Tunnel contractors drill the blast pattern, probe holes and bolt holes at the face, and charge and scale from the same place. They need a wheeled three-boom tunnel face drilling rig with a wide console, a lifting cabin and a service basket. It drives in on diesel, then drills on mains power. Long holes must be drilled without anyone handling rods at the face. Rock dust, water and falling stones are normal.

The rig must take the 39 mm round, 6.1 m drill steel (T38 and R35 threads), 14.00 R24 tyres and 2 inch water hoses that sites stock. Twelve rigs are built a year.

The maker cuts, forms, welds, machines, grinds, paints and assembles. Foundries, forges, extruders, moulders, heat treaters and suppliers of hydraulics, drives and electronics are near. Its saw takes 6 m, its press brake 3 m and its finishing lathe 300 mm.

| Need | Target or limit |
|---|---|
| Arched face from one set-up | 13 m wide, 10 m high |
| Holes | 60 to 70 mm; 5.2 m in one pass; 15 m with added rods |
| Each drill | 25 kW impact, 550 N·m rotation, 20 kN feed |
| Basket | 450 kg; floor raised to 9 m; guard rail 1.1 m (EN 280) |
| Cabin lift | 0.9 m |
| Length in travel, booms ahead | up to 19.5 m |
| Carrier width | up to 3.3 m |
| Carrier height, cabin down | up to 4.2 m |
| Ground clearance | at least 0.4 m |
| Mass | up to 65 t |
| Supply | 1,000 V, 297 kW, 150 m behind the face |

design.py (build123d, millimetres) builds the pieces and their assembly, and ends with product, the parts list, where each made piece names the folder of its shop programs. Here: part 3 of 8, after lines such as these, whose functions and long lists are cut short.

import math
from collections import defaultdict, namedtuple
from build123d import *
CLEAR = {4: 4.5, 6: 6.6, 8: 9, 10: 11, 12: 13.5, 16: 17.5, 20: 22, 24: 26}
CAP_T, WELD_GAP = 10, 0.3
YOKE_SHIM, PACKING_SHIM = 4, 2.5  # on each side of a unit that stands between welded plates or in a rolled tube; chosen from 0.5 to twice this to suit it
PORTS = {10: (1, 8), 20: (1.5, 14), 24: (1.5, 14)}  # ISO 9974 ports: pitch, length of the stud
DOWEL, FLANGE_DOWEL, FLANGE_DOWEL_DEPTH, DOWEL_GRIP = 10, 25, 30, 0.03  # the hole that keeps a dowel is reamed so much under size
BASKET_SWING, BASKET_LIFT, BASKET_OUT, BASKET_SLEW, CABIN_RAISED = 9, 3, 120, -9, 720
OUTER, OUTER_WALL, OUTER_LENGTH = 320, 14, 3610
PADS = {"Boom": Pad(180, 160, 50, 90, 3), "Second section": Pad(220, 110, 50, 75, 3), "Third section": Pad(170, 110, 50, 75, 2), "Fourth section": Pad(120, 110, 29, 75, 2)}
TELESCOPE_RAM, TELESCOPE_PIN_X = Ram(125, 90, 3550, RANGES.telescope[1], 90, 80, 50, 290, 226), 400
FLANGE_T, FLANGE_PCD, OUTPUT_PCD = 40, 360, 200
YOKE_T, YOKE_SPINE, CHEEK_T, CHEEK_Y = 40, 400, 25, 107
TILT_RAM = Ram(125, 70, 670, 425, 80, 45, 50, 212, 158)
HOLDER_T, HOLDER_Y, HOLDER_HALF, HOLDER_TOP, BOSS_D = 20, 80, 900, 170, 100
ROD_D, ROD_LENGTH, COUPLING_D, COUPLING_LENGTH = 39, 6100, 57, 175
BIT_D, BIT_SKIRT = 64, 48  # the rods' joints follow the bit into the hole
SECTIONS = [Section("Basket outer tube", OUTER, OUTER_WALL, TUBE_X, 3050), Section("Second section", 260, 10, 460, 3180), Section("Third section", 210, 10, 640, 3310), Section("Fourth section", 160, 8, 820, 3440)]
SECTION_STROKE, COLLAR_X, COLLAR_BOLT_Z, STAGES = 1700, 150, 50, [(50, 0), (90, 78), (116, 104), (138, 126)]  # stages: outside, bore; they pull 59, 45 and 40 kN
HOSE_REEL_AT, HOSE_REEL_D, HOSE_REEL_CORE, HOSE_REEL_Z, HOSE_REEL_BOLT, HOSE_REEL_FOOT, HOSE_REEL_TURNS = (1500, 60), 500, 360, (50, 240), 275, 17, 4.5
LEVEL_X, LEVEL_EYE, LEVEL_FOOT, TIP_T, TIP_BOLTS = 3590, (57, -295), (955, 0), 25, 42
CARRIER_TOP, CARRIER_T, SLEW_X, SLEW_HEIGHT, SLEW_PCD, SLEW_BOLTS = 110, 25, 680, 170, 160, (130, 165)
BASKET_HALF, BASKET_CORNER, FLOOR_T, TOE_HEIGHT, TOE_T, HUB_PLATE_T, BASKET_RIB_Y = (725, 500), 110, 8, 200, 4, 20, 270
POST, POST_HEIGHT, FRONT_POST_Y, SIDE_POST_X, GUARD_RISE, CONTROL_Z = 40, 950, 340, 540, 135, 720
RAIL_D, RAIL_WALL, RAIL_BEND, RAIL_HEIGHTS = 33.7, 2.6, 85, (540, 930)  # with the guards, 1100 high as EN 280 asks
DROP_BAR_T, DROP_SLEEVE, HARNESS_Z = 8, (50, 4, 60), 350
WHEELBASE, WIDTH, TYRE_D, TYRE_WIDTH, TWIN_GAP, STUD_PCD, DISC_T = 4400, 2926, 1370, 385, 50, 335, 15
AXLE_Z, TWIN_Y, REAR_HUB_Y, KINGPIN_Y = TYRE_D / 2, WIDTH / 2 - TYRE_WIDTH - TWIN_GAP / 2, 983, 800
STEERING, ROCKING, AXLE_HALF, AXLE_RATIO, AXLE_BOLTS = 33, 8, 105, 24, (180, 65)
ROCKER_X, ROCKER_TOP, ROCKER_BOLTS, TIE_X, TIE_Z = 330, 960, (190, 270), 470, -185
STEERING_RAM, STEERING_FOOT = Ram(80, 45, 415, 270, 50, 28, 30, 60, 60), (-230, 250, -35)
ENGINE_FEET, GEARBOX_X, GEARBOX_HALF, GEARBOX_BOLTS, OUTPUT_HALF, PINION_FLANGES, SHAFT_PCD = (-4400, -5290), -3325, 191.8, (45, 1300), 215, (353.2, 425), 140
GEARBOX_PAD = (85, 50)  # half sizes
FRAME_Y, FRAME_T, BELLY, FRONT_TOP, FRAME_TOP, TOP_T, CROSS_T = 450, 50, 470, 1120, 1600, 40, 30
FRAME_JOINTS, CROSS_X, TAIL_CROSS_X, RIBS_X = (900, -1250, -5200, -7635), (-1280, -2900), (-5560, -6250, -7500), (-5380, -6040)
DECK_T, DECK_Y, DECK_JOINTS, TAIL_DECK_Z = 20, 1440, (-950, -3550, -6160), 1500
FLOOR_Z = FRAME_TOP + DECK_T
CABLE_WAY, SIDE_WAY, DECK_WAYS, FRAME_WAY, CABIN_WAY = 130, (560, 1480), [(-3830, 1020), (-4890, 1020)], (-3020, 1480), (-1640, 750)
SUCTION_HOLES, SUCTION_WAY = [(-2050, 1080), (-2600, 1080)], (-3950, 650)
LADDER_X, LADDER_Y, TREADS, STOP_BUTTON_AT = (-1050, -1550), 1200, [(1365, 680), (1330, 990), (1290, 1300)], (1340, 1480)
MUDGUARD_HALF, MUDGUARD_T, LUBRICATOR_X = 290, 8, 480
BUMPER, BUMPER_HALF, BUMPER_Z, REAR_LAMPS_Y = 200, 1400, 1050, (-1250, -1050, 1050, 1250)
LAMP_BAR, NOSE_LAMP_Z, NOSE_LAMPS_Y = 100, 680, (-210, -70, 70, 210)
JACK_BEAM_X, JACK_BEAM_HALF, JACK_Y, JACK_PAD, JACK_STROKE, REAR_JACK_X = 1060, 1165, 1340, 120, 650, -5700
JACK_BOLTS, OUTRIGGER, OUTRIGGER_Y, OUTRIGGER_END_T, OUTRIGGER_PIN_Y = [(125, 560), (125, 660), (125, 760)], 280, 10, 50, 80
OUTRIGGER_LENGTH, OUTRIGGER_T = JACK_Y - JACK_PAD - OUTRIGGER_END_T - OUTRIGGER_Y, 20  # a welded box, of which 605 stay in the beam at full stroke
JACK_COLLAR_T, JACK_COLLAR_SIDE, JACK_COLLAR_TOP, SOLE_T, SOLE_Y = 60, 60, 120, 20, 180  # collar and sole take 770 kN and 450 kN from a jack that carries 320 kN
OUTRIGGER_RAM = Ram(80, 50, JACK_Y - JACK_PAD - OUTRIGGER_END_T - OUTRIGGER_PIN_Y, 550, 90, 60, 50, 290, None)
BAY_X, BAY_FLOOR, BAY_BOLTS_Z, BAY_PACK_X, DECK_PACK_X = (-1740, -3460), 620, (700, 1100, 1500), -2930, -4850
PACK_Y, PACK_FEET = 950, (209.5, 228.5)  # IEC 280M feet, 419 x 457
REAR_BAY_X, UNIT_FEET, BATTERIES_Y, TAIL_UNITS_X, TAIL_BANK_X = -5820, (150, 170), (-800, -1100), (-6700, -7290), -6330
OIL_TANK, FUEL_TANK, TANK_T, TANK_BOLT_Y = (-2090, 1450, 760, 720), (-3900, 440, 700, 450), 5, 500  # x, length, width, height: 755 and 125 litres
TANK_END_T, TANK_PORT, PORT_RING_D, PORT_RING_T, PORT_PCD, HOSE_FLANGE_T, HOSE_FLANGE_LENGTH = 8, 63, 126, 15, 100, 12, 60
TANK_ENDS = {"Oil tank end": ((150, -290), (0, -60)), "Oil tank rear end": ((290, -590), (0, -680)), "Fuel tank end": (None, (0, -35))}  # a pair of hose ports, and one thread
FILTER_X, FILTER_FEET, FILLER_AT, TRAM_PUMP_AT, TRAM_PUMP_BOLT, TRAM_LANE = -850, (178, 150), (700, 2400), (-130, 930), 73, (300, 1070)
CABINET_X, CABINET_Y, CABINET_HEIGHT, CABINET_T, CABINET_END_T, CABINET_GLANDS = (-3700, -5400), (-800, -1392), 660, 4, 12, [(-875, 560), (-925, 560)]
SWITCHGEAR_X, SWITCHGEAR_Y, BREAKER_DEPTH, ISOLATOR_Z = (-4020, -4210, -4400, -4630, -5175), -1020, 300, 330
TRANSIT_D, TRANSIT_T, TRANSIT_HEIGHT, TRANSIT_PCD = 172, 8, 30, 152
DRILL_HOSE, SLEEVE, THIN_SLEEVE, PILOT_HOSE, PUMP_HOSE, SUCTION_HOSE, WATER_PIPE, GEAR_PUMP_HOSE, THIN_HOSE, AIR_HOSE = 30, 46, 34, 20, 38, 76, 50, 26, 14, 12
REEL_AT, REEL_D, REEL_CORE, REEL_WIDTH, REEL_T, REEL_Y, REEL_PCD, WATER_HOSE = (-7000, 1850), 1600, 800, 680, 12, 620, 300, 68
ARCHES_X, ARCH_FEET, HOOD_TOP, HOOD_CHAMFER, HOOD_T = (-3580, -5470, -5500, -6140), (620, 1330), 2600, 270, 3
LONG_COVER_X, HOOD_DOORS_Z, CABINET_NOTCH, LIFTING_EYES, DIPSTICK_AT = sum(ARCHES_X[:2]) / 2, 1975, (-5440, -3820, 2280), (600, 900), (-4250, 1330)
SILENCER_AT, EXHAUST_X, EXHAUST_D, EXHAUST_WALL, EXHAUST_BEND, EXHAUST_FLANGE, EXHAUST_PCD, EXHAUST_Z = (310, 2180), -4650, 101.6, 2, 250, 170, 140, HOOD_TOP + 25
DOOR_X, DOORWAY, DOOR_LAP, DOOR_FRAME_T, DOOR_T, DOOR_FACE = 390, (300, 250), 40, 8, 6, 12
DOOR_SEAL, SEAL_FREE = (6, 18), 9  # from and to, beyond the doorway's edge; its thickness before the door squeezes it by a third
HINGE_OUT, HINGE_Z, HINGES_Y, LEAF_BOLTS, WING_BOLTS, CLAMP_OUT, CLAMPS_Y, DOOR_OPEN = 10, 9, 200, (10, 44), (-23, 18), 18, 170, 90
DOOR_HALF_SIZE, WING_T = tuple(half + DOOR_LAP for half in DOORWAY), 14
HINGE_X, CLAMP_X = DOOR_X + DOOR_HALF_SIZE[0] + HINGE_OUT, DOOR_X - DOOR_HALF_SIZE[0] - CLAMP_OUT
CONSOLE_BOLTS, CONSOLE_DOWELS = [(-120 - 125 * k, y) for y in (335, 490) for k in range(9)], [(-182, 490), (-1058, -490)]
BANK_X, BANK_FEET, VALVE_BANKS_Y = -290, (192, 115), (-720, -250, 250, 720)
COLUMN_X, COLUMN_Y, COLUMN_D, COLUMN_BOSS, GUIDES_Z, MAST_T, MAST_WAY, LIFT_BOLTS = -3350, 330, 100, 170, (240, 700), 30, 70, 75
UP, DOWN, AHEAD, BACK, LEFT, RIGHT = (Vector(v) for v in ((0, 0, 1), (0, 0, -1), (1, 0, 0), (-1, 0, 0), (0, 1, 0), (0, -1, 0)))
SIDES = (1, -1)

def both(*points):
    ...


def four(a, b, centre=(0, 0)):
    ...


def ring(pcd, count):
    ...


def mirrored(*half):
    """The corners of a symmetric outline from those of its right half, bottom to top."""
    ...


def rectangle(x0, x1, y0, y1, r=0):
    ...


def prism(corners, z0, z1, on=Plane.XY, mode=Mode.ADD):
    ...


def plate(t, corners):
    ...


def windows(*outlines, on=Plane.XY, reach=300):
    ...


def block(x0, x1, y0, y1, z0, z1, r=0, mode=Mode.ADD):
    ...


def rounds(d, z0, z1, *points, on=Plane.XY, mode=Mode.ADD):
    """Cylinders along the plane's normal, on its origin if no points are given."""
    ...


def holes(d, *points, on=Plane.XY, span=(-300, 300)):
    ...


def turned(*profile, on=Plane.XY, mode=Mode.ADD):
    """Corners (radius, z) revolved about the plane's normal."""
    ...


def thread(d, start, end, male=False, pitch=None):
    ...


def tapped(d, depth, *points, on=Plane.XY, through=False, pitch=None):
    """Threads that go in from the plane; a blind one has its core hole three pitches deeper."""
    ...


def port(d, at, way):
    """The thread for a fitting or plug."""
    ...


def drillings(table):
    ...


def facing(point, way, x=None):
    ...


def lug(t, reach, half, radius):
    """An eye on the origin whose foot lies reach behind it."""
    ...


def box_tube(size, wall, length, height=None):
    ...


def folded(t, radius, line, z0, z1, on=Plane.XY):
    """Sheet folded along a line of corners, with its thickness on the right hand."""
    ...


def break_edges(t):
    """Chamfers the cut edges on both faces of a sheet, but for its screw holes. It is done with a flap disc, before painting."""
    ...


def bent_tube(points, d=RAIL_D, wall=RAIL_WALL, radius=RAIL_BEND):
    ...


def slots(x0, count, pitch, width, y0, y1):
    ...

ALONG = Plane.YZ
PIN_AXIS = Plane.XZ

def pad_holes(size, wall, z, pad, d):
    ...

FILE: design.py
def make_coupling():
    h, r = COUPLING_LENGTH / 2, COUPLING_D / 2
    with BuildPart() as part:
        turned((21, -h), (r - 2, -h), (r, 4 - h), (r, h - 4), (r - 2, h), (19, h), (19, 0), (21, 0))
        thread(42, (0, 0, -h), (0, 0, 0), pitch=12.7)
        thread(38, (0, 0, h), (0, 0, 0), pitch=12.7)
    return part.part


def make_drill_rod():
    h, tip = COUPLING_LENGTH / 2, ROD_LENGTH - 80
    with BuildPart() as part:
        turned((0, 0), (19, 0), (19, h + 2), (ROD_D / 2, h + 2), (ROD_D / 2, tip - 2), (17.5, tip - 2), (17.5, ROD_LENGTH), (0, ROD_LENGTH))
        thread(38, (0, 0, 0), (0, 0, h), male=True, pitch=12.7)
        thread(35, (0, 0, tip), (0, 0, ROD_LENGTH), male=True, pitch=12.7)
    return part.part


def make_bit():
    with BuildPart() as part:
        turned((17.5, -80), (BIT_SKIRT / 2, -80), (BIT_SKIRT / 2, 15), (BIT_D / 2, 38), (BIT_D / 2 - 6, 46), (0, 46), (0, 0), (17.5, 0))
        rounds(9, 40, 50, *ring(BIT_D - 22, 6))
        thread(35, (0, 0, -80), (0, 0, 0), pitch=12.7)
    return part.part


# ---------------------------------------------------------------- Basket boom and basket

def make_section(k):
    """The collar bolts of the sections inside it are reached through holes, which line up with each section run out a little."""
    piece, size, wall, rear, front = SECTIONS[k]
    with BuildPart() as part:
        box_tube(size, wall, front - rear)
        pad_holes(size, wall, PADS[piece].inset, PADS[piece], 10)
        holes(CLEAR[16], *both((COLLAR_BOLT_Z, COLLAR_X)), on=ALONG)
        for n, inner in enumerate(SECTIONS[k + 1:], 1):
            holes(40, *both((COLLAR_BOLT_Z, inner.rear + COLLAR_X + n * BASKET_OUT - rear)), on=ALONG)
            if n == 1:
                pad_holes(size, wall, front - rear - PADS[inner.piece].inset, PADS[inner.piece], CLEAR[12])
    return part.part


def make_stage(k):
    """Each stage but the first, which is pinned, has a collar at its gland, by which it is bolted into its section; x is the boom's."""
    collar = lambda i: SECTIONS[i].rear + COLLAR_X
    travel_end = lambda i: collar(i) + 80 + SECTION_STROKE
    r = STAGES[k][0] / 2
    with BuildPart() as part:
        if k < len(STAGES) - 1:
            end, piston = travel_end(k + 1), STAGES[k + 1][1] / 2 - 0.1
            front = [(r, end - 40), (piston, end - 40), (piston, end), (0, end)]
        else:
            front = [(r, travel_end(k) + 20), (0, travel_end(k) + 20)]
        if k:
            room, inner, half = STAGES[k][1] / 2, STAGES[k - 1][0] / 2 + 0.1, SECTIONS[k].size / 2 - SECTIONS[k].wall - PACKING_SHIM
            prism(rectangle(-half, half, -69.5, 69.5, 10), collar(k) - 20, collar(k) + 20, ALONG)
            turned((0, collar(k) - 20), (r, collar(k) - 20), *front, on=ALONG)
            turned((0, collar(k) - 21), (inner, collar(k) - 21), (inner, collar(k) + 40), (room, collar(k) + 40), (room, travel_end(k)), (0, travel_end(k)), on=ALONG, mode=Mode.SUBTRACT)
            for way in (LEFT, RIGHT):
                tapped(16, 23, *both((COLLAR_BOLT_Z, 0)), on=facing(AHEAD * collar(k) + way * half, way, UP))
        else:
            turned((0, TELESCOPE_PIN_X), (r, TELESCOPE_PIN_X), *front, on=ALONG)
            rounds(90, -TELESCOPE_RAM.base_width / 2, TELESCOPE_RAM.base_width / 2, (TELESCOPE_PIN_X, 0), on=PIN_AXIS)
            holes(TELESCOPE_RAM.pin, (TELESCOPE_PIN_X, 0), on=PIN_AXIS)
    return part.part


def make_packing_shim():
    """Its slots pass the bolts of a stage's collar, or those of the transmission."""
    half, room, start = COLLAR_BOLT_Z + 13, CLEAR[20] / 2, GEARBOX_BOLTS[0] - CLEAR[20] / 2
    with BuildPart() as part:
        plate(PACKING_SHIM, rectangle(-30, 30, -half, half, 6))
        windows(*(rectangle(-room, room, *sorted((s * start, s * 2 * half)), room - 1) for s in SIDES))
    return part.part


def make_hose_reel_stand():
    """It stands on z = 0, with the swivel and slip rings in its pedestal."""
    with BuildPart() as part:
        block(-HOSE_REEL_BOLT - 25, HOSE_REEL_BOLT + 25, -60, 60, 0, HOSE_REEL_FOOT, 20)
        turned((0, HOSE_REEL_FOOT), (55, HOSE_REEL_FOOT), (55, HOSE_REEL_Z[0] - 0.2), (25, HOSE_REEL_Z[0] - 0.2), (25, HOSE_REEL_Z[1] + 0.2), (40, HOSE_REEL_Z[1] + 0.2), (40, HOSE_REEL_Z[1] + 12), (0, HOSE_REEL_Z[1] + 12))
        holes(CLEAR[12], *both((HOSE_REEL_BOLT, 0)))
    return part.part


def make_hose_reel_drum():
    (near, far), rim, core = HOSE_REEL_Z, HOSE_REEL_D / 2, HOSE_REEL_CORE / 2
    with BuildPart() as part:
        turned((25.1, near), (rim, near), (rim, near + 5), (core, near + 5), (core, far - 5), (rim, far - 5), (rim, far), (25.1, far))
    return part.part


def make_tip_plug():
    half = SECTIONS[-1].size / 2 - SECTIONS[-1].wall - 0.1
    with BuildPart() as part:
        plate(30, rectangle(-half, half, -half, half, SECTIONS[-1].wall))
        holes(16, *four(TIP_BOLTS, TIP_BOLTS))
    return part.part


def make_tip_plate():
    with BuildPart() as part:
        plate(TIP_T, rectangle(-105, 105, -140, 120, 4))
        holes(CLEAR[16], *four(TIP_BOLTS, TIP_BOLTS))
    return part.part


def make_tip_cheek():
    back = SECTIONS[-1].front + TIP_T - LEVEL_X
    with BuildPart() as part:
        plate(HOLDER_T, [(back, 110), (back, -130), (-10, -350, 50), (115, -360, 50), (120, -220, 80), (75, 80, 60)])
        holes(BOSS_D + WELD_GAP)
        holes(TILT_RAM.pin, LEVEL_EYE)
    return part.part


def make_carrier_cheek():
    with BuildPart() as part:
        plate(CHEEK_T, [(-70, -70, 65), (70, -70, 60), (150, -45, 100), (450, -45, 200), (700, -90, 200), (1025, -70, 60), (1025, CARRIER_TOP), (250, CARRIER_TOP), (-70, 65, 60)])
        holes(TILT_RAM.pin, (0, 0), LEVEL_FOOT)
    return part.part


def make_carrier_plate():
    with BuildPart() as part:
        plate(CARRIER_T, rectangle(-280, 300, -200, 200, 40))
        holes(16, *four(*SLEW_BOLTS))
    return part.part


def make_slew_housing():
    with BuildPart() as part:
        block(-160, 160, -195, 195, 0, 25, 30)
        turned((0, 25), (140, 25), (140, SLEW_HEIGHT - 45), (130, SLEW_HEIGHT - 35), (0, SLEW_HEIGHT - 35))
        turned((0, 30), (90, 30), (90, 90), (70, 90), (70, SLEW_HEIGHT), (0, SLEW_HEIGHT), mode=Mode.SUBTRACT)
        holes(CLEAR[16], *four(*SLEW_BOLTS))
    return part.part


def make_slew_shaft():
    with BuildPart() as part:
        turned((0, 30.1), (89.9, 30.1), (89.9, 89.9), (69.9, 89.9), (69.9, SLEW_HEIGHT - 34), (105, SLEW_HEIGHT - 34), (105, SLEW_HEIGHT), (0, SLEW_HEIGHT))
        tapped(16, 22, *ring(SLEW_PCD, 6), on=Plane.XY.offset(SLEW_HEIGHT))
    return part.part


def basket_edge():
    (a, b), c = BASKET_HALF, BASKET_CORNER
    return [(a - c, -b), (a, c - b), (a, b - c), (a - c, b)]


def make_basket_floor():
    """A row of slots between its ribs drains the rear half."""
    with BuildPart() as part:
        plate(FLOOR_T, mirrored(*((*p, 5) for p in basket_edge())))
        holes(CLEAR[16], *ring(SLEW_PCD, 6))
        holes(25, *four(560, 380))
        windows(*slots(-220, 9, 55, 12, 400, 620), on=Plane.XY.rotated((0, 0, 90)))
    return part.part


def make_basket_hub_plate():
    with BuildPart() as part:
        plate(HUB_PLATE_T, rectangle(-250, 250, -BASKET_RIB_Y + 5, BASKET_RIB_Y - 5, 20))
        holes(CLEAR[16], *ring(SLEW_PCD, 6))
    return part.part


def make_basket_rib():
    with BuildPart() as part:
        plate(10, mirrored((300, -125, 60), (BASKET_HALF[0] - 20, -30, 10), (BASKET_HALF[0] - 20, 0)))
    return part.part


def make_toe_board():
    with BuildPart() as part:
        folded(TOE_T, 5, [(0, -BASKET_HALF[1]), *basket_edge(), (0, BASKET_HALF[1])], -25, TOE_HEIGHT - 25)
    return part.part


def make_box_tube(size, wall, length):
    with BuildPart() as part:
        box_tube(size, wall, length)
    return part.part


def basket_rail_points(start=0):
    a, b = (h + RAIL_D / 2 for h in BASKET_HALF)
    return [(start, -b, 0), (a, -b, 0), (a, b, 0), (0, b, 0)]


def hand_guard_points(x=0, foot=-80):
    a, b = (h - POST / 2 for h in BASKET_HALF)
    return [(x, -b, foot), (x, -b, GUARD_RISE), (a, -b, GUARD_RISE), (a, b, GUARD_RISE), (x, b, GUARD_RISE), (x, b, foot)]


def rear_guard_points():
    return hand_guard_points((POST + RAIL_D) / 2, -30)


def make_drop_bar():
    """It closes the entrance; it is lifted on two posts, and falls back on the rails"""
    half, room = SIDE_POST_X / 2, DROP_SLEEVE[0] / 2 - DROP_SLEEVE[1]
    with BuildPart() as part:
        plate(DROP_BAR_T, mirrored((half - 60, -15, 10), (half - 40, -45, 10), (half + 45, -45, 10), (half + 45, 45, 10), (half - 40, 45, 10), (half - 60, 15, 10)))
        windows(*(rectangle(s * half - room, s * half + room, -room, room, DROP_SLEEVE[1]) for s in SIDES))
    return part.part


def make_harness_eye():
    with BuildPart() as part:
        lug(8, 35, 30, 25)
        holes(26)
    return part.part


def hoop_points(width, height):
    return [(-width / 2, 0, 0), (-width / 2, 0, height), (width / 2, 0, height), (width / 2, 0, 0)]


def make_rail(points):
    with BuildPart() as part:
        bent_tube(points)
    return part.part


def make_control_plate():
    with BuildPart() as part:
        plate(6, rectangle(-FRONT_POST_Y - POST / 2, FRONT_POST_Y + POST / 2, -170, 170, 15))
        holes(CLEAR[10], *both((150, 90)))
    return part.part


def make_basket_control():
    with BuildPart() as part:
        block(-210, 210, -70, 130, 0, 170, 15)
        rounds(22, -130, -240, *((x, 90) for x in (-150, -80, -10, 60)), on=PIN_AXIS)
        rounds(50, -130, -165, (150, 90), on=PIN_AXIS)
        tapped(10, 16, *both((150, 0)), on=facing((0, 0, 0), DOWN, AHEAD))
    return part.part


# ---------------------------------------------------------------- Frame

def make_front_side():
    front, rear, seat = *FRAME_JOINTS[:2], AXLE_Z + AXLE_HALF + TOP_T
    with BuildPart() as part:
        plate(FRAME_T, [(front, BELLY), (front, BELLY + OUTER), (front + 30, BELLY + OUTER), (front + 30, FRONT_TOP), (rear, FRONT_TOP), (rear, BELLY),
                        (-430, BELLY, 40), (-270, seat, 20), (270, seat, 20), (430, BELLY, 40)])
    return part.part


def make_middle_side():
    """The rear axle meets the top of its arch at the end of its rocking."""
    front, rear, tilt = *FRAME_JOINTS[1:3], math.radians(ROCKING)
    stop = AXLE_Z + AXLE_HALF / math.cos(tilt) + FRAME_Y * math.tan(tilt)
    with BuildPart() as part:
        plate(FRAME_T, [(front, BELLY), (front, FRAME_TOP), (rear, FRAME_TOP), (rear, BELLY), (-WHEELBASE - 640, BELLY, 40), (-WHEELBASE - 540, stop, 60), (-WHEELBASE + 220, stop, 60), (-WHEELBASE + 380, BELLY, 40)])
        holes(CLEAR[20], *[(GEARBOX_X + s * GEARBOX_BOLTS[0], GEARBOX_BOLTS[1]) for s in SIDES])
        holes(260, *SUCTION_HOLES)
        holes(CABLE_WAY, FRAME_WAY)
    return part.part


def make_tail_side():
    front, rear, (x, z) = *FRAME_JOINTS[2:], REEL_AT
    with BuildPart() as part:
        plate(FRAME_T, [(front, BELLY), (front, FRAME_TOP), (-6300, FRAME_TOP, 200), (x + 250, z + 250, 150), (x - 250, z + 250, 150), (rear, 1300, 100), (rear, BUMPER_Z - 100), (-5900, BELLY, 300)])
        holes(200, REEL_AT)
        holes(CLEAR[20], *[(x + a, z + b) for a, b in ring(FLANGE_PCD, 6)])
        holes(20, *[(REAR_JACK_X + a, b) for a, b in both(*JACK_BOLTS)])
    return part.part


def make_cross_plate():
    with BuildPart() as part:
        plate(CROSS_T, mirrored((110, AXLE_Z + 120, 80), (110, BELLY + 20), (FRAME_Y - FRAME_T, BELLY + 20), (FRAME_Y - FRAME_T, FRAME_TOP)))
        windows(rectangle(-260, 260, 1230, 1500, 90))
        holes(110, *[(y, FLOOR_Z + z) for y, z in both(TANK_ENDS["Oil tank rear end"][0])])
    return part.part


def make_tail_cross_plate():
    with BuildPart() as part:
        plate(CROSS_T, rectangle(FRAME_T - FRAME_Y, FRAME_Y - FRAME_T, 900, TAIL_DECK_Z - DECK_T))
        holes(300, (0, 1190))
    return part.part


def make_front_top_plate():
    with BuildPart() as part:
        plate(TOP_T, rectangle(FRAME_JOINTS[1], FRAME_JOINTS[0] + 30, -560, 560))
        holes(24, *[(x, s * y) for x, y in CONSOLE_BOLTS for s in SIDES])
        holes(FLANGE_DOWEL, *CONSOLE_DOWELS)
    return part.part


def make_frame_nose():
    foot = BELLY + OUTER
    with BuildPart() as part:
        plate(CROSS_T, mirrored((800, foot), (800, foot + 120, 30), (580, FRONT_TOP + TOP_T, 30)))
        windows(*(rectangle(y - 80, y + 80, foot + 130, foot + 220, 35) for y in (-560, 560)), rectangle(-260, 260, foot + 80, foot + 280, 70))
    return part.part


def make_axle_seat():
    with BuildPart() as part:
        plate(TOP_T, rectangle(-230, 230, -110, 110, 15))
        holes(24, *four(*AXLE_BOLTS))
    return part.part


def make_rocker_seat():
    with BuildPart() as part:
        plate(TOP_T, rectangle(-420, 420, FRAME_T - FRAME_Y, FRAME_Y - FRAME_T))
        holes(20, *[p for y in ROCKER_BOLTS for p in four(ROCKER_X, y)])
    return part.part


def tank_bolts(tank):
    return four(tank[1] / 2 - 60, TANK_BOLT_Y, (tank[0], 0))


def mast_bolts():
    return four(100, TANK_BOLT_Y, (COLUMN_X - 20, 0))

def make_front_deck():
    front, rear = DECK_JOINTS[:2]
    inner = FRAME_Y - FRAME_T
    with BuildPart() as part:
        plate(DECK_T, [(front, 600), (front, DECK_Y), (LADDER_X[0], DECK_Y), (LADDER_X[0], LADDER_Y, 20), (LADDER_X[1], LADDER_Y, 20), (LADDER_X[1], DECK_Y), (rear, DECK_Y), (rear, inner), (FRAME_JOINTS[1], inner), (FRAME_JOINTS[1], 600, 30)])
        holes(12, *[p for p in tank_bolts(OIL_TANK) if p[1] > 0])
        holes(20, *[p for p in mast_bolts() if p[1] > 0])
        holes(CABLE_WAY, CABIN_WAY)
    return part.part


def switchgear_bolts():
    return [(x, SWITCHGEAR_Y + s * 100) for x in SWITCHGEAR_X for s in SIDES]


def transit_bolts():
    return [(x + a, b - y) for x, y in DECK_WAYS for a, b in ring(TRANSIT_PCD, 4)]


def deck_units(s):
    """The bolts (size, places) of what stands on the rear deck on that side."""
    own = [(20, four(*PACK_FEET, (DECK_PACK_X, PACK_Y))), (12, four(*UNIT_FEET, (REAR_BAY_X, PACK_Y)))] if s > 0 else [(12, switchgear_bolts()), (12, [(REAR_BAY_X + k * UNIT_FEET[0], y) for y in BATTERIES_Y for k in SIDES])]
    return [*own, (16, [(x, s * TANK_BOLT_Y) for x in ENGINE_FEET]), (12, [(REAR_BAY_X + k * 80, s * TANK_BOLT_Y) for k in SIDES]), (12, [(x, s * y) for x in ARCHES_X for y in ARCH_FEET])]


def make_rear_deck(s):
    with BuildPart() as part:
        plate(DECK_T, rectangle(DECK_JOINTS[2], DECK_JOINTS[1], *sorted((s * (FRAME_Y - FRAME_T), s * DECK_Y))))
        for d, points in deck_units(s):
            holes(CLEAR[d], *points)
        holes(12, *[p for p in tank_bolts(FUEL_TANK) if p[1] * s > 0])
        holes(CABLE_WAY, *[(x, s * y) for x, y in DECK_WAYS], *[SUCTION_WAY] * (s > 0))
        if s > 0:
            holes(20, DIPSTICK_AT)
        else:
            holes(8, *transit_bolts())
    return part.part


def make_tail_deck():
    with BuildPart() as part:
        plate(DECK_T, rectangle(TAIL_CROSS_X[2] - 60, TAIL_CROSS_X[1] + 60, FRAME_T - FRAME_Y, FRAME_Y - FRAME_T))
        holes(CLEAR[12], *[p for x in TAIL_UNITS_X for p in four(*UNIT_FEET, (x, 0))])
        holes(12, *four(*BANK_FEET[::-1], (TAIL_BANK_X, 0)))
    return part.part


def make_deck_rib():
    with BuildPart() as part:
        plate(DECK_T, [(FRAME_Y, 1280), (DECK_Y - 20, FRAME_TOP - 60), (DECK_Y - 20, FRAME_TOP), (FRAME_Y, FRAME_TOP)])
        holes(CABLE_WAY, SIDE_WAY)
    return part.part


def make_bay_wall():
    with BuildPart() as part:
        plate(DECK_T, rectangle(FRAME_Y, DECK_Y, BAY_FLOOR - DECK_T, FRAME_TOP))
        windows(rectangle(SIDE_WAY[0] - 70, SIDE_WAY[0] + 330, SIDE_WAY[1] - 70, SIDE_WAY[1] + 70, 60))
        tapped(10, 19, *[(0, z) for z in BAY_BOLTS_Z], on=facing((DECK_Y, 0, 0), AHEAD, DOWN))
    return part.part


def make_bay_floor():
    with BuildPart() as part:
        plate(DECK_T, rectangle(BAY_X[1] + DECK_T / 2, BAY_X[0] - DECK_T / 2, FRAME_Y, DECK_Y))
        holes(CLEAR[20], *four(*PACK_FEET, (BAY_PACK_X, PACK_Y)))
    return part.part


def make_bay_door(dressed=True):
    half = (BAY_X[0] - BAY_X[1]) / 2
    with BuildPart() as part:
        plate(HOOD_T, rectangle(-half - 20, half + 20, BAY_FLOOR - 10, FRAME_TOP - 5, 15))
        holes(CLEAR[10], *both(*((half, z) for z in BAY_BOLTS_Z)))
        windows(*slots(-600, 16, 80, 24, 1100, 1400))
        if dressed:
            break_edges(HOOD_T)
    return part.part


def make_stringer():
    with BuildPart() as part:
        plate(10, [(LADDER_Y + 90, 620, 30), (DECK_Y, 620, 30), (DECK_Y, FRAME_TOP), (LADDER_Y - 50, FRAME_TOP)])
        holes(20, STOP_BUTTON_AT)
    return part.part


def make_tread():
    half = (LADDER_X[0] - LADDER_X[1]) / 2
    with BuildPart() as part:
        plate(8, rectangle(-half, half, -70, 70))
        holes(30, *[(x, y) for x in range(-200, 201, 80) for y in (-30, 30)])
    return part.part


def make_stop_button():
    with BuildPart() as part:
        turned((0, -10), (10, -10), (10, 0), (30, 0), (30, 30), (12, 30), (12, 40), (22, 40), (22, 50, 6), (0, 54))
        thread(20, (0, 0, 0), (0, 0, -10), male=True)
    return part.part


def make_mudguard():
    front = FRAME_JOINTS[0]
    with BuildPart() as part:
        folded(MUDGUARD_T, 12, [(front, 1340), (front, 1470), (front - 130, FRAME_TOP), (DECK_JOINTS[0], FRAME_TOP)], -MUDGUARD_HALF, MUDGUARD_HALF)
        holes(CLEAR[12], *[(LUBRICATOR_X + s * 110, 0) for s in SIDES], on=PIN_AXIS, span=(-FRAME_TOP - 20, -FRAME_TOP + 20))
    return part.part


def make_wheel_guard():
    with BuildPart() as part:
        plate(10, [(720, 560, 20), (DECK_Y, 560, 40), (DECK_Y, 1420), (DECK_Y - 2 * MUDGUARD_HALF, 1420), (720, 1000, 60)])
        windows(rectangle(JACK_BEAM_HALF - JACK_COLLAR_T - 15, JACK_BEAM_HALF + 5, BELLY, BELLY + OUTER + JACK_COLLAR_TOP + 5, 10))
    return part.part


def make_lubricator():
    with BuildPart() as part:
        block(-140, 140, -100, 100, 0, 90, 15)
        turned((0, 90), (110, 90), (110, 450), (118, 450), (118, 480, 8), (40, 500), (0, 500))
        tapped(12, 25, *both((110, 0)), on=facing((0, 0, 0), DOWN, AHEAD))
    return part.part


def make_bumper():
    with BuildPart() as part:
        box_tube(BUMPER, 10, 2 * BUMPER_HALF)
        holes(10, *[(0, BUMPER_HALF + y) for y in REAR_LAMPS_Y], on=ALONG, span=(-BUMPER, 0))
    return part.part


def make_lamp_bar():
    with BuildPart() as part:
        folded(6, 8, [(0, -75), (LAMP_BAR, -75), (LAMP_BAR, 75), (0, 75)], -300, 300)
        holes(10, *[(0, y) for y in NOSE_LAMPS_Y], on=ALONG)
    return part.part


def make_lamp(d):
    with BuildPart() as part:
        turned((0, -12), (5, -12), (5, 0), (0.3 * d, 0), (d / 2, 30), (d / 2, 62), (0.45 * d, 66), (0, 70))
        thread(10, (0, 0, 0), (0, 0, -12), male=True)
    return part.part


# ---------------------------------------------------------------- Jacks

def make_jack_beam():
    with BuildPart() as part:
        box_tube(OUTER, OUTER_WALL, 2 * JACK_BEAM_HALF)
        holes(OUTRIGGER_RAM.pin, *[(0, JACK_BEAM_HALF + s * OUTRIGGER_PIN_Y) for s in SIDES], on=PIN_AXIS)
        holes(40, (0, JACK_BEAM_HALF), on=PIN_AXIS, span=(-OUTER, 0))
    return part.part


def make_jack_collar():
    """It straddles the beam's mouth and stands on the sole; y is from the beam's axis."""
    half, foot, rim = (OUTER + WELD_GAP) / 2, -OUTER / 2, OUTER / 2 + JACK_COLLAR_SIDE
    with BuildPart() as part:
        plate(JACK_COLLAR_T, mirrored((rim, foot), (rim, OUTER / 2 + JACK_COLLAR_TOP, 90)))
        windows(rectangle(-half, half, -OUTER, half, 2 * OUTER_WALL))
    return part.part


def make_jack_sole():
    """A doubler under the beam, on which the outrigger's tail bears when it is run out."""
    rim = OUTER / 2 + JACK_COLLAR_SIDE
    with BuildPart() as part:
        plate(SOLE_T, mirrored((60, SOLE_Y, 30), (rim, SOLE_Y + 200, 60), (rim, JACK_BEAM_HALF)))
    return part.part


def make_outrigger_flange():
    """Its tail is forked round the eye of the cylinder."""
    room = 0.9 * OUTRIGGER_RAM.pin + 3
    with BuildPart() as part:
        plate(OUTRIGGER_T, rectangle(-OUTRIGGER / 2, OUTRIGGER / 2, 0, OUTRIGGER_LENGTH))
        windows(rectangle(-room, room, -2 * room, OUTRIGGER_PIN_Y - OUTRIGGER_Y + room + 5, room - 3))
    return part.part


def make_outrigger_end():
    """It closes the tube, so the jack's bolts stand in line with the tube's walls. Its face is +z."""
    with BuildPart() as part:
        plate(OUTRIGGER_END_T, rectangle(-155, 155, BELLY + 5, 825, 15))
        tapped(20, 32, *both(*JACK_BOLTS), on=Plane.XY.offset(OUTRIGGER_END_T / 2))
        holes(CLEAR[20], (0, BELLY + OUTER / 2))
    return part.part


def make_jack_barrel():
    """z is from the ground; the pad faces -y."""
    with BuildPart() as part:
        block(-150, 150, -JACK_PAD, 30 - JACK_PAD, 530, 820)
        block(-60, 60, -JACK_PAD, -70, 530, 820)
        turned((0, 540), (98, 540), (98, 620), (95, 620), (95, 1390), (85, 1400), (0, 1400))
        turned((0, 530), (62.6, 530), (62.6, 640), (80, 640), (80, 720 + JACK_STROKE), (0, 720 + JACK_STROKE), mode=Mode.SUBTRACT)
        block(-45, 45, -40, 40, 1400, 1450, 6)
        holes(CLEAR[20], *both(*JACK_BOLTS), on=PIN_AXIS)
        holes(40, (0, BELLY + OUTER / 2), on=PIN_AXIS, span=(JACK_PAD - 15, JACK_PAD))
    return part.part


def make_jack_leg():
    with BuildPart() as part:
        turned((0, BELLY), (115, BELLY), (115, BELLY + 25), (62.5, BELLY + 55), (62.5, 640 + JACK_STROKE), (79.9, 640 + JACK_STROKE), (79.9, 720 + JACK_STROKE), (0, 720 + JACK_STROKE))
    return part.part


# ---------------------------------------------------------------- Axles, wheels and diesel drive

def differential(nose):
    """The bowl and nose of an axle housing; the pinion points that way."""
    turned((0, -210), (130, -210), (220, -90, 60), (220, 90, 60), (130, 210), (0, 210), on=PIN_AXIS)
    rounds(200, 0, nose * 330, on=ALONG)


def drive_flange(x, way):
    """A companion flange whose face is at x and looks that way."""
    rounds(170, x - 23 * way, x, on=ALONG)
    tapped(12, 23, *ring(SHAFT_PCD, 4), on=facing((x, 0, 0), AHEAD * way, LEFT), through=True)


def make_front_axle():
    with BuildPart() as part:
        differential(-1)
        block(-AXLE_HALF, AXLE_HALF, -780, 780, -AXLE_HALF, AXLE_HALF)
        for s in SIDES:
            block(-220, 220, s * (FRAME_Y - FRAME_T / 2 - 100), s * (FRAME_Y - FRAME_T / 2 + 100), AXLE_HALF - TOP_T, AXLE_HALF, 15)
            turned((0, s * 720), (130, s * 720), (210, s * 790), (210, s * 960), (0, s * 960), on=PIN_AXIS)
            holes(CLEAR[24], *four(*AXLE_BOLTS, (0, s * (FRAME_Y - FRAME_T / 2))))
        holes(120.2, on=PIN_AXIS, span=(-1000, 1000))
        holes(80.2, on=ALONG, span=(-400, 0))
    return part.part


def hub(face, s):
    """A wheel flange whose face is at y, with the planetary drum that centres the wheel."""
    turned((0, s * (face - 45)), (200, s * (face - 45)), (200, s * face), (140, s * face), (140, s * (face + 190)), (115, s * (face + 220)), (0, s * (face + 220)), on=facing((0, 0, 0), LEFT, AHEAD))
    tapped(20, 45, *ring(STUD_PCD, 10), on=facing((0, s * face, 0), LEFT * s, AHEAD), through=True)


def make_front_hub():
    """With its half shaft, which ends in the differential."""
    with BuildPart() as part:
        rounds(120, -1000, -0.2, on=PIN_AXIS)
        rounds(300, -1000, -960.2, on=PIN_AXIS)
        hub(TWIN_Y - DISC_T, 1)
    return part.part


def make_axle_pinion(way, reach):
    with BuildPart() as part:
        rounds(80, way * 60.5, way * reach, on=ALONG)
        drive_flange(way * reach, way)
    return part.part


def make_rear_axle():
    with BuildPart() as part:
        differential(1)
        block(-AXLE_HALF, AXLE_HALF, -700, 700, -AXLE_HALF, AXLE_HALF)
        rounds(260, 50.2 - ROCKER_X, ROCKER_X - 50.2, on=ALONG)
        rounds(220, -ROCKER_X - 50, PINION_FLANGES[1] - 23.2, on=ALONG)
        for s in SIDES:
            block(-70, 70, s * 620, s * 700, -190, 190)
            for t in SIDES:
                prism(rectangle(-70, 70, *sorted((s * 620, s * (KINGPIN_Y + 70))), 60), *sorted((t * 130, t * 190)))
            holes(70.2, (0, s * KINGPIN_Y))
        x, y, z = STEERING_FOOT
        block(x - 35, -AXLE_HALF, y - 35, y + 35, z - 65, z - 30.2)
        rounds(29.9, z - 40, z + 35, (x, y))
        holes(80.2, on=ALONG, span=(60.3, 500))
    return part.part


def make_rocker_bearing():
    top = ROCKER_TOP - AXLE_Z
    with BuildPart() as part:
        plate(100, mirrored((145, -145, 140), (145, top - 40, 15), (320, top - 40), (320, top)))
        holes(220.2)
        holes(CLEAR[20], *both(*((y, 0) for y in ROCKER_BOLTS)), on=PIN_AXIS)
    return part.part


def make_knuckle(s):
    """About its kingpin, with the brake, the steering arm and its pins."""
    flange = REAR_HUB_Y - KINGPIN_Y - 45.2
    with BuildPart() as part:
        rounds(70, -190, 190)
        rounds(150, -129.8, 129.8)
        rounds(140, 0, -s * 80, on=PIN_AXIS)
        rounds(400, -s * 80, -s * flange, on=PIN_AXIS)
        holes(160.2, on=PIN_AXIS, span=(-s * 90, -s * 200))
        prism([(-TIE_X - 40, -40, 35), (0, -55), (0, 55), (-TIE_X - 40, 40, 35)], -129.8, -90)
        rounds(40, -100, TIE_Z - 25, (-TIE_X, 0))
        rounds(70, -100, TIE_Z + 20.2, (-TIE_X, 0))
        rounds(60, TIE_Z - 20.2, TIE_Z - 35, (-TIE_X, 0))
        rounds(29.9, -100, STEERING_FOOT[2] + 35, (STEERING_FOOT[0], 0))
    return part.part


def make_rear_hub():
    with BuildPart() as part:
        rounds(160, -90.2, -150, on=PIN_AXIS)
        hub(REAR_HUB_Y - KINGPIN_Y, 1)
    return part.part


def make_tie_rod():
    with BuildPart() as part:
        rounds(38, -KINGPIN_Y, KINGPIN_Y, on=PIN_AXIS)
        rounds(80, -20, 20, (0, KINGPIN_Y), (0, -KINGPIN_Y))
        holes(40.2, (0, KINGPIN_Y), (0, -KINGPIN_Y))
    return part.part


def make_rim():
    """The disc's face lies on z = 0."""
    a, b = TWIN_GAP / 2 + 30, TWIN_GAP / 2 + TYRE_WIDTH - 30
    with BuildPart() as part:
        turned((140.3, 0), (222, 0), (295, 75), (295, a - 10), (335, a - 10), (335, a), (305, a), (305, b), (335, b), (335, b + 10), (293, b + 10), (293, 95), (215, DISC_T), (140.3, DISC_T))
        holes(CLEAR[20], *ring(STUD_PCD, 10))
    return part.part


def make_tyre():
    a, b, r = TWIN_GAP / 2, TWIN_GAP / 2 + TYRE_WIDTH, TYRE_D / 2
    with BuildPart() as part:
        turned((305, a + 30), (340, a + 30), (420, a, 80), (590, a, 80), (r - 22, a + 18), (r - 6, a + 32), (r, a + 55), (r, b - 55), (r - 6, b - 32), (r - 22, b - 18), (590, b, 80), (420, b, 80), (340, b - 30), (305, b - 30))
        for z, start in ((a + 60, 0), (b - 60, 9)):
            with Locations(Pos(0, 0, z)), PolarLocations(r, 20, start), Locations(Rot(18, 0, 0)):
                Box(76, 70, 190, mode=Mode.SUBTRACT)
    return part.part


def make_engine():
    """The silencer lies over its manifold, and its lagged riser ends in a flange above the hood."""
    front, rear = ENGINE_FEET[0] + 150, ENGINE_FEET[1] - 130
    with BuildPart() as part:
        prism(mirrored((170, 1120, 30), (270, 1330), (270, 1620), (190, 1750), (190, 2020), (130, 2020), (130, 2130, 30)), rear, front, ALONG)
        for x in ENGINE_FEET:
            block(x - 60, x + 60, -TANK_BOLT_Y - 40, TANK_BOLT_Y + 40, FLOOR_Z, FLOOR_Z + 60, 15)
        rounds(300, rear + 150, front - 250, SILENCER_AT, on=ALONG)
        riser = Plane((EXHAUST_X, SILENCER_AT[0], EXHAUST_Z))
        rounds(EXHAUST_D + 20, SILENCER_AT[1] - EXHAUST_Z, 0, on=riser)
        rounds(EXHAUST_FLANGE, -16, 0, on=riser)
        holes(EXHAUST_D - 2 * EXHAUST_WALL, on=riser, span=(SILENCER_AT[1] - EXHAUST_Z, 0))
        tapped(10, 16, *ring(EXHAUST_PCD, 4), on=riser, through=True)
        rounds(260, front - 550, front, (-290, 2100), on=ALONG)
        rounds(110, rear + 80, front - 80, (215, 1930), (-215, 1880), on=ALONG)
        rounds(100, 1900, 2100, (rear + 300, 250))
        tapped(16, 33, *[(x, s * TANK_BOLT_Y) for x in ENGINE_FEET for s in SIDES], on=facing((0, 0, FLOOR_Z), DOWN, AHEAD))
    return part.part


def make_tail_pipe():
    """It points up and back, away from the cabin; its flange is wide enough to shed the drip from the hole in the hood."""
    with BuildPart() as part:
        rounds(EXHAUST_FLANGE + 90, 0, 6)
        holes(EXHAUST_D - 2 * EXHAUST_WALL)
        holes(CLEAR[10], *ring(EXHAUST_PCD, 4))
        bent_tube([(0, 0, 6), (0, 0, 330), (-300, 0, 330 + 300 * math.tan(math.radians(30)))], EXHAUST_D, EXHAUST_WALL, EXHAUST_BEND)
    return part.part


def make_dipstick():
    """The engine's oil is checked and topped up here, behind the hood's front door."""
    with BuildPart() as part:
        turned((0, -DECK_T), (10, -DECK_T), (10, 0), (22, 0), (22, 170), (30, 170), (30, 195, 5), (6, 195), (6, 215), (0, 215))
        rounds(44, -4, 4, (0, 232), on=PIN_AXIS)
        holes(28, (0, 232), on=PIN_AXIS)
        thread(20, (0, 0, 0), (0, 0, -DECK_T), male=True)
    return part.part


def make_transmission():
    rear, pad = ENGINE_FEET[0] + 150, FRAME_Y - FRAME_T - PACKING_SHIM
    with BuildPart() as part:
        turned((0, rear), (260, rear), (260, rear + 220), (220, rear + 330), (220, GEARBOX_X), (0, GEARBOX_X), on=facing((0, 0, 1320), AHEAD))
        prism(mirrored((150, 540, 100), (280, 1100, 100), (280, 1560, 80)), GEARBOX_X - GEARBOX_HALF, GEARBOX_X + GEARBOX_HALF, ALONG)
        block(GEARBOX_X - GEARBOX_PAD[0], GEARBOX_X + GEARBOX_PAD[0], -pad, pad, GEARBOX_BOLTS[1] - GEARBOX_PAD[1], GEARBOX_BOLTS[1] + GEARBOX_PAD[1])
        tapped(12, 24, (0, TRAM_PUMP_BOLT), (0, -TRAM_PUMP_BOLT), on=facing((GEARBOX_X - GEARBOX_HALF, *TRAM_PUMP_AT), BACK, LEFT))
        holes(80.2, (0, AXLE_Z), on=ALONG, span=(GEARBOX_X - 200, GEARBOX_X + 200))
        for way in (LEFT, RIGHT):
            tapped(20, 32, *both((GEARBOX_BOLTS[0], 0)), on=facing(Vector(GEARBOX_X, 0, GEARBOX_BOLTS[1]) + way * pad, way, AHEAD))
    return part.part


def make_output_shaft():
    with BuildPart() as part:
        rounds(80, -OUTPUT_HALF, OUTPUT_HALF, on=ALONG)
        for way in SIDES:
            drive_flange(way * OUTPUT_HALF, way)
    return part.part


def shaft_ends():
    """Where the front and the rear cardan shaft begin and end."""
    return (GEARBOX_X + OUTPUT_HALF, -PINION_FLANGES[0]), (PINION_FLANGES[1] - WHEELBASE, GEARBOX_X - OUTPUT_HALF)


def make_cardan_shaft(start, end):
    half = [(85, 0), (85, 15), (48, 15), (48, 60), (56, 70), (56, 130), (45, 150)]
    with BuildPart() as part:
        turned((0, start), *((r, start + x) for r, x in half), *((r, end - x) for r, x in half[::-1]), (0, end), on=ALONG)
        holes(CLEAR[12], *ring(SHAFT_PCD, 4), on=ALONG, span=(start, end))
    return part.part


def feet(d, depth, *points):
    tapped(d, depth, *points, on=facing((0, 0, 0), DOWN, AHEAD))


def make_cooler():
    with BuildPart() as part:
        block(-120, 120, -550, 550, 0, 820, 20)
        rounds(700, 120, 200, (0, 420), on=ALONG)
        holes(640, (0, 420), on=ALONG, span=(130, 210))
        windows(*slots(-440, 12, 80, 40, 80, 740), on=ALONG.offset(-120), reach=15)
        feet(12, 22, *four(80, TANK_BOLT_Y))
    return part.part


# ---------------------------------------------------------------- Power, tanks and reels

def make_power_pack():
    axis = facing((0, 0, 280), AHEAD, LEFT)
    with BuildPart() as part:
        turned((0, -470), (230, -470), (265, -430), (265, -280), (235, -280), (235, 350), (275, 350), (275, 390), (170, 560), (0, 560), on=axis)
        with Locations(axis.offset(30)), PolarLocations(245, 20, 9):
            Box(44, 10, 600)
        for s in SIDES:
            block(-270, 270, s * 140, s * 275, 0, 110)
        block(60, 320, -130, 130, 480, 640, 20)
        prism(rectangle(-130, 130, -120, 130, 35), 560, 820, axis)
        prism(rectangle(-100, 100, -95, 105, 30), 820, 1010, axis)
        rounds(130, 1010, 1120, on=axis)
        feet(20, 32, *four(*PACK_FEET))
    return part.part


def make_compressor():
    with BuildPart() as part:
        block(-190, 190, -220, 220, 0, 50, 20)
        rounds(280, -200, 120, (0, 170), on=PIN_AXIS)
        rounds(130, 120, 290, (0, 170), on=PIN_AXIS)
        rounds(120, 200, 400, (0, 90))
        feet(12, 22, *four(*UNIT_FEET))
    return part.part


def make_receiver():
    with BuildPart() as part:
        turned((0, -350), (210, -350, 110), (210, 350, 110), (0, 350), on=facing((0, 0, 250), LEFT))
        for s in SIDES:
            block(-180, 180, s * (UNIT_FEET[1] - 25), s * (UNIT_FEET[1] + 25), 0, 150)
        feet(12, 22, *four(*UNIT_FEET))
    return part.part


def make_battery():
    with BuildPart() as part:
        block(-255, 255, -95, 95, 0, 215, 10)
        rounds(20, 215, 235, (215, 50), (215, -50))
        feet(12, 22, *both((UNIT_FEET[0], 0)))
    return part.part


def suction_ports():
    """The side and the place of each pump unit's port in the oil tank."""
    return [(1, *SUCTION_HOLES[0]), (-1, *SUCTION_HOLES[0]), (1, *SUCTION_HOLES[1])]


def make_tank_shell(tank):
    """A trough that is welded to its plate, from y = 0 down."""
    centre, length, width, height = tank
    half = width / 2 - TANK_T
    with BuildPart() as part:
        folded(TANK_T, 8, [(-half, 0), (-half, TANK_T - height), (half, TANK_T - height), (half, 0)], -length / 2, length / 2)
        if tank is OIL_TANK:
            for s, x, z in suction_ports():
                holes(TANK_PORT, (z - FLOOR_Z, x - centre), on=ALONG, span=(0, s * width))
        else:
            holes(TANK_PORT, on=PIN_AXIS, span=(0, 2 * height))
    return part.part


def tank_thread(piece):
    return [port(20, (*TANK_ENDS[piece][1], TANK_END_T / 2), DOWN)]


def make_tank_end(tank, piece):
    half, depth, (ports, _) = tank[2] / 2 - TANK_T, TANK_T - tank[3], TANK_ENDS[piece]
    with BuildPart() as part:
        plate(TANK_END_T, mirrored((half, depth, 8), (half, 0)))
        drillings(tank_thread(piece))
        if ports:
            holes(TANK_PORT, *both(ports))
    return part.part


def make_port_ring():
    with BuildPart() as part:
        rounds(PORT_RING_D, 0, PORT_RING_T)
        holes(TANK_PORT)
        holes(8, *ring(PORT_PCD, 4))
    return part.part


def make_hose_flange():
    with BuildPart() as part:
        rounds(PORT_RING_D, 0, HOSE_FLANGE_T)
        rounds(SUCTION_HOSE, 0, HOSE_FLANGE_LENGTH)
        holes(TANK_PORT)
        holes(CLEAR[8], *ring(PORT_PCD, 4))
    return part.part


def make_filler_neck():
    """Its flange lies behind the wall, and its cap in front."""
    with BuildPart() as part:
        turned((28, -HOSE_FLANGE_LENGTH), (32, -HOSE_FLANGE_LENGTH), (32, -16), (PORT_RING_D / 2, -16), (PORT_RING_D / 2, 0), (32, 0), (32, 25), (38, 25), (38, 50, 5), (0, 50), (0, 30), (28, 30))
        tapped(8, 16, *ring(PORT_PCD, 4), through=True)
    return part.part


def make_return_filter():
    """Two filter bowls on the water-cooled plate pack."""
    with BuildPart() as part:
        block(-200, 200, -170, 170, 0, 15, 20)
        block(-150, 150, -130, 130, 15, 300, 15)
        rounds(125, 300, 620, (0, 65), (0, -65))
        holes(CLEAR[12], *four(*FILTER_FEET))
    return part.part


def make_tramming_pump():
    with BuildPart() as part:
        prism(mirrored((20, -92, 15), (62, -30, 25), (62, 30, 25), (20, 92, 15)), 0, 18)
        block(-60, 60, -55, 55, 18, 300, 25)
        holes(CLEAR[12], (0, TRAM_PUMP_BOLT), (0, -TRAM_PUMP_BOLT))
    return part.part


def make_tank_plate(tank):
    with BuildPart() as part:
        plate(10, rectangle(-tank[1] / 2 - 15, tank[1] / 2 + 15, -TANK_BOLT_Y - 30, TANK_BOLT_Y + 30, 20))
        holes(CLEAR[12], *four(tank[1] / 2 - 60, TANK_BOLT_Y))
    return part.part


def make_tank_fitting():
    with BuildPart() as part:
        turned((7, -10), (10, -10), (10, 0), (28, 0), (28, 35), (7, 35))
        thread(20, (0, 0, 0), (0, 0, -10), male=True, pitch=PORTS[20][0])
    return part.part


def make_cabinet_shell():
    back, front = CABINET_Y[0] - CABINET_T, CABINET_Y[1]
    floor = facing((0, 0, 0), LEFT, UP)
    with BuildPart() as part:
        folded(CABINET_T, 5, [(front, CABINET_T), (back, CABINET_T), (back, CABINET_HEIGHT - CABINET_T), (front, CABINET_HEIGHT - CABINET_T)], CABINET_X[1], CABINET_X[0])
        holes(CLEAR[12], *switchgear_bolts(), on=floor, span=(-1, 10))
        holes(CABLE_WAY, *[(x, -y) for x, y in DECK_WAYS], on=floor, span=(-1, 10))
        holes(CLEAR[8], *transit_bolts(), on=floor, span=(-1, 10))
    return part.part


def cabinet_end_drillings():
    """Cable entries; those of the front end are spare, and plugged."""
    return [port(20, (y, z, CABINET_END_T / 2), DOWN) for y, z in CABINET_GLANDS]


def make_cabinet_end():
    back, front = CABINET_Y[0] - CABINET_T, CABINET_Y[1]
    with BuildPart() as part:
        plate(CABINET_END_T, [(front, CABINET_T), (back, CABINET_T, 5), (back, CABINET_HEIGHT - CABINET_T, 5), (front, CABINET_HEIGHT - CABINET_T)])
        drillings(cabinet_end_drillings())
    return part.part


def doorway(out=0, x=0):
    a, b = (half + out for half in DOORWAY)
    return rectangle(x - a, x + a, -b, b, 20 + out)


def doorways(on=Plane.XY, size=lambda d: d):
    """The two openings of a pair of doors, and the holes for their hinges and clamps."""
    windows(*(doorway(x=s * DOOR_X) for s in SIDES), on=on, reach=10)
    holes(size(6), *(p for t in SIDES for p in four(HINGE_X + LEAF_BOLTS[0], HINGES_Y + t * LEAF_BOLTS[1])), on=on, span=(-10, 10))
    holes(size(10), *four(CLAMP_X, CLAMPS_Y), on=on, span=(-10, 10))


def make_door_frame():
    """It holds the threads for hinges and clamps. On the cabinet its mullion carries the main breaker's handle; a second one is welded behind the hood's side."""
    with BuildPart() as part:
        plate(DOOR_FRAME_T, rectangle(*(x - SWITCHGEAR_X[3] for x in CABINET_X[::-1]), -CABINET_HEIGHT / 2, CABINET_HEIGHT / 2, 9))
        doorways()
        holes(20, (0, ISOLATOR_Z - CABINET_HEIGHT / 2))
    return part.part


def make_service_door(louvred, dressed=True):
    """It is hinged at +x."""
    with BuildPart() as part:
        plate(DOOR_T, rectangle(-DOOR_HALF_SIZE[0], DOOR_HALF_SIZE[0], -DOOR_HALF_SIZE[1], DOOR_HALF_SIZE[1], 20))
        holes(6, *[(HINGE_X - DOOR_X + WING_BOLTS[0], s * HINGES_Y + t * WING_BOLTS[1]) for s in SIDES for t in SIDES])
        if louvred:
            windows(*slots(-240, 7, 80, 24, -210, 210))
        if dressed:
            break_edges(DOOR_T)
    return part.part


def make_door_gasket():
    with BuildPart() as part:
        prism(doorway(DOOR_SEAL[1]), -SEAL_FREE, 0)
        windows(doorway(DOOR_SEAL[0]))
    return part.part


def make_hinge_leaf():
    """About its pin, which lies along Y; the wing comes to rest against the upstand."""
    with BuildPart() as part:
        block(-7, 22, -55, 55, -HINGE_Z, -1, 4)
        block(7, 14, -32, 32, -HINGE_Z, 13)
        rounds(14, -32, 32, on=PIN_AXIS)
        block(-7, 7, -15.2, 15.2, -7.2, 7.2, mode=Mode.SUBTRACT)
        rounds(7, -32, 32, on=PIN_AXIS)
        holes(CLEAR[6], *[(LEAF_BOLTS[0], s * LEAF_BOLTS[1]) for s in SIDES])
    return part.part


def make_hinge_wing():
    face = DOOR_FACE - HINGE_Z
    with BuildPart() as part:
        rounds(13.6, -15, 15, on=PIN_AXIS)
        block(-HINGE_OUT, 0, -15, 15, face, face + 4)
        block(-32, -HINGE_OUT, -27, 27, face, face + 4, 3)
        block(-32, -14, -27, 27, face, face + WING_T, 3)
        holes(7.1, on=PIN_AXIS)
        holes(CLEAR[6], *[(WING_BOLTS[0], s * WING_BOLTS[1]) for s in SIDES])
    return part.part


def quarter_turn_stops(z0, z1):
    """Two posts between which a lever 18 wide turns from +x to +y."""
    rounds(4, z0, z1, (8, -11), (-11, 8))


def make_door_clamp_base():
    with BuildPart() as part:
        turned((0, -11), (5, -11), (5, 0), (17, 0), (17, DOOR_FACE - 0.1), (4, DOOR_FACE - 0.1), (4, DOOR_FACE + 5.1), (7, DOOR_FACE + 5.1), (7, DOOR_FACE + 8), (0, DOOR_FACE + 8))
        quarter_turn_stops(DOOR_FACE - 1, DOOR_FACE + 5)
        thread(10, (0, 0, 0), (0, 0, -11), male=True)
    return part.part


def make_door_clamp_tongue():
    """The ramp under its leading edge draws the door down on its gasket."""
    with BuildPart() as part:
        prism([(-9, -9, 8.9), (40, -9, 3), (40, 9, 3), (-9, 9, 8.9)], DOOR_FACE, DOOR_FACE + 5)
        block(12, 40, -2, 2, DOOR_FACE + 5, DOOR_FACE + 11)
        prism([(-9, DOOR_FACE), (-1, DOOR_FACE), (-9, DOOR_FACE + 3)], CLAMP_OUT - 2, 41, ALONG, Mode.SUBTRACT)
        holes(8.1)
    return part.part


def make_isolator_base():
    with BuildPart() as part:
        turned((6.1, -DOOR_FRAME_T), (10, -DOOR_FRAME_T), (10, 0), (32, 0), (32, 20, 4), (6.1, 20))
        quarter_turn_stops(19, 26)
        thread(20, (0, 0, 0), (0, 0, -DOOR_FRAME_T), male=True)
    return part.part


def make_isolator_handle():
    """With its shaft, which reaches into the breaker's mechanism."""
    reach = SWITCHGEAR_Y - BREAKER_DEPTH / 2 - CABINET_Y[1] + DOOR_FRAME_T + 20
    with BuildPart() as part:
        rounds(12, -reach, 21)
        rounds(18, -DOOR_FRAME_T - 6, -DOOR_FRAME_T - 0.1)
        prism([(-9, -9, 8.9), (45, -9, 5), (45, 9, 5), (-9, 9, 8.9)], 20.1, 30)
        block(-45, 45, -9, 9, 30, 52, 5)
    return part.part


def make_transit(cables):
    """Its rubber core grips each cable, and a seal lies under its flange."""
    with BuildPart() as part:
        turned((0, -CABINET_T), (CABLE_WAY / 2 - 1, -CABINET_T), (CABLE_WAY / 2 - 1, 0), (TRANSIT_D / 2, 0), (TRANSIT_D / 2, TRANSIT_T), (CABLE_WAY / 2, TRANSIT_T), (CABLE_WAY / 2, TRANSIT_HEIGHT), (0, TRANSIT_HEIGHT))
        holes(CLEAR[8], *ring(TRANSIT_PCD, 4))
        for x, y, d in cables:
            holes(d, (x, y))
    return part.part


def cabinet_ends():
    return CABINET_X[0] - 9, CABINET_X[1] + 9
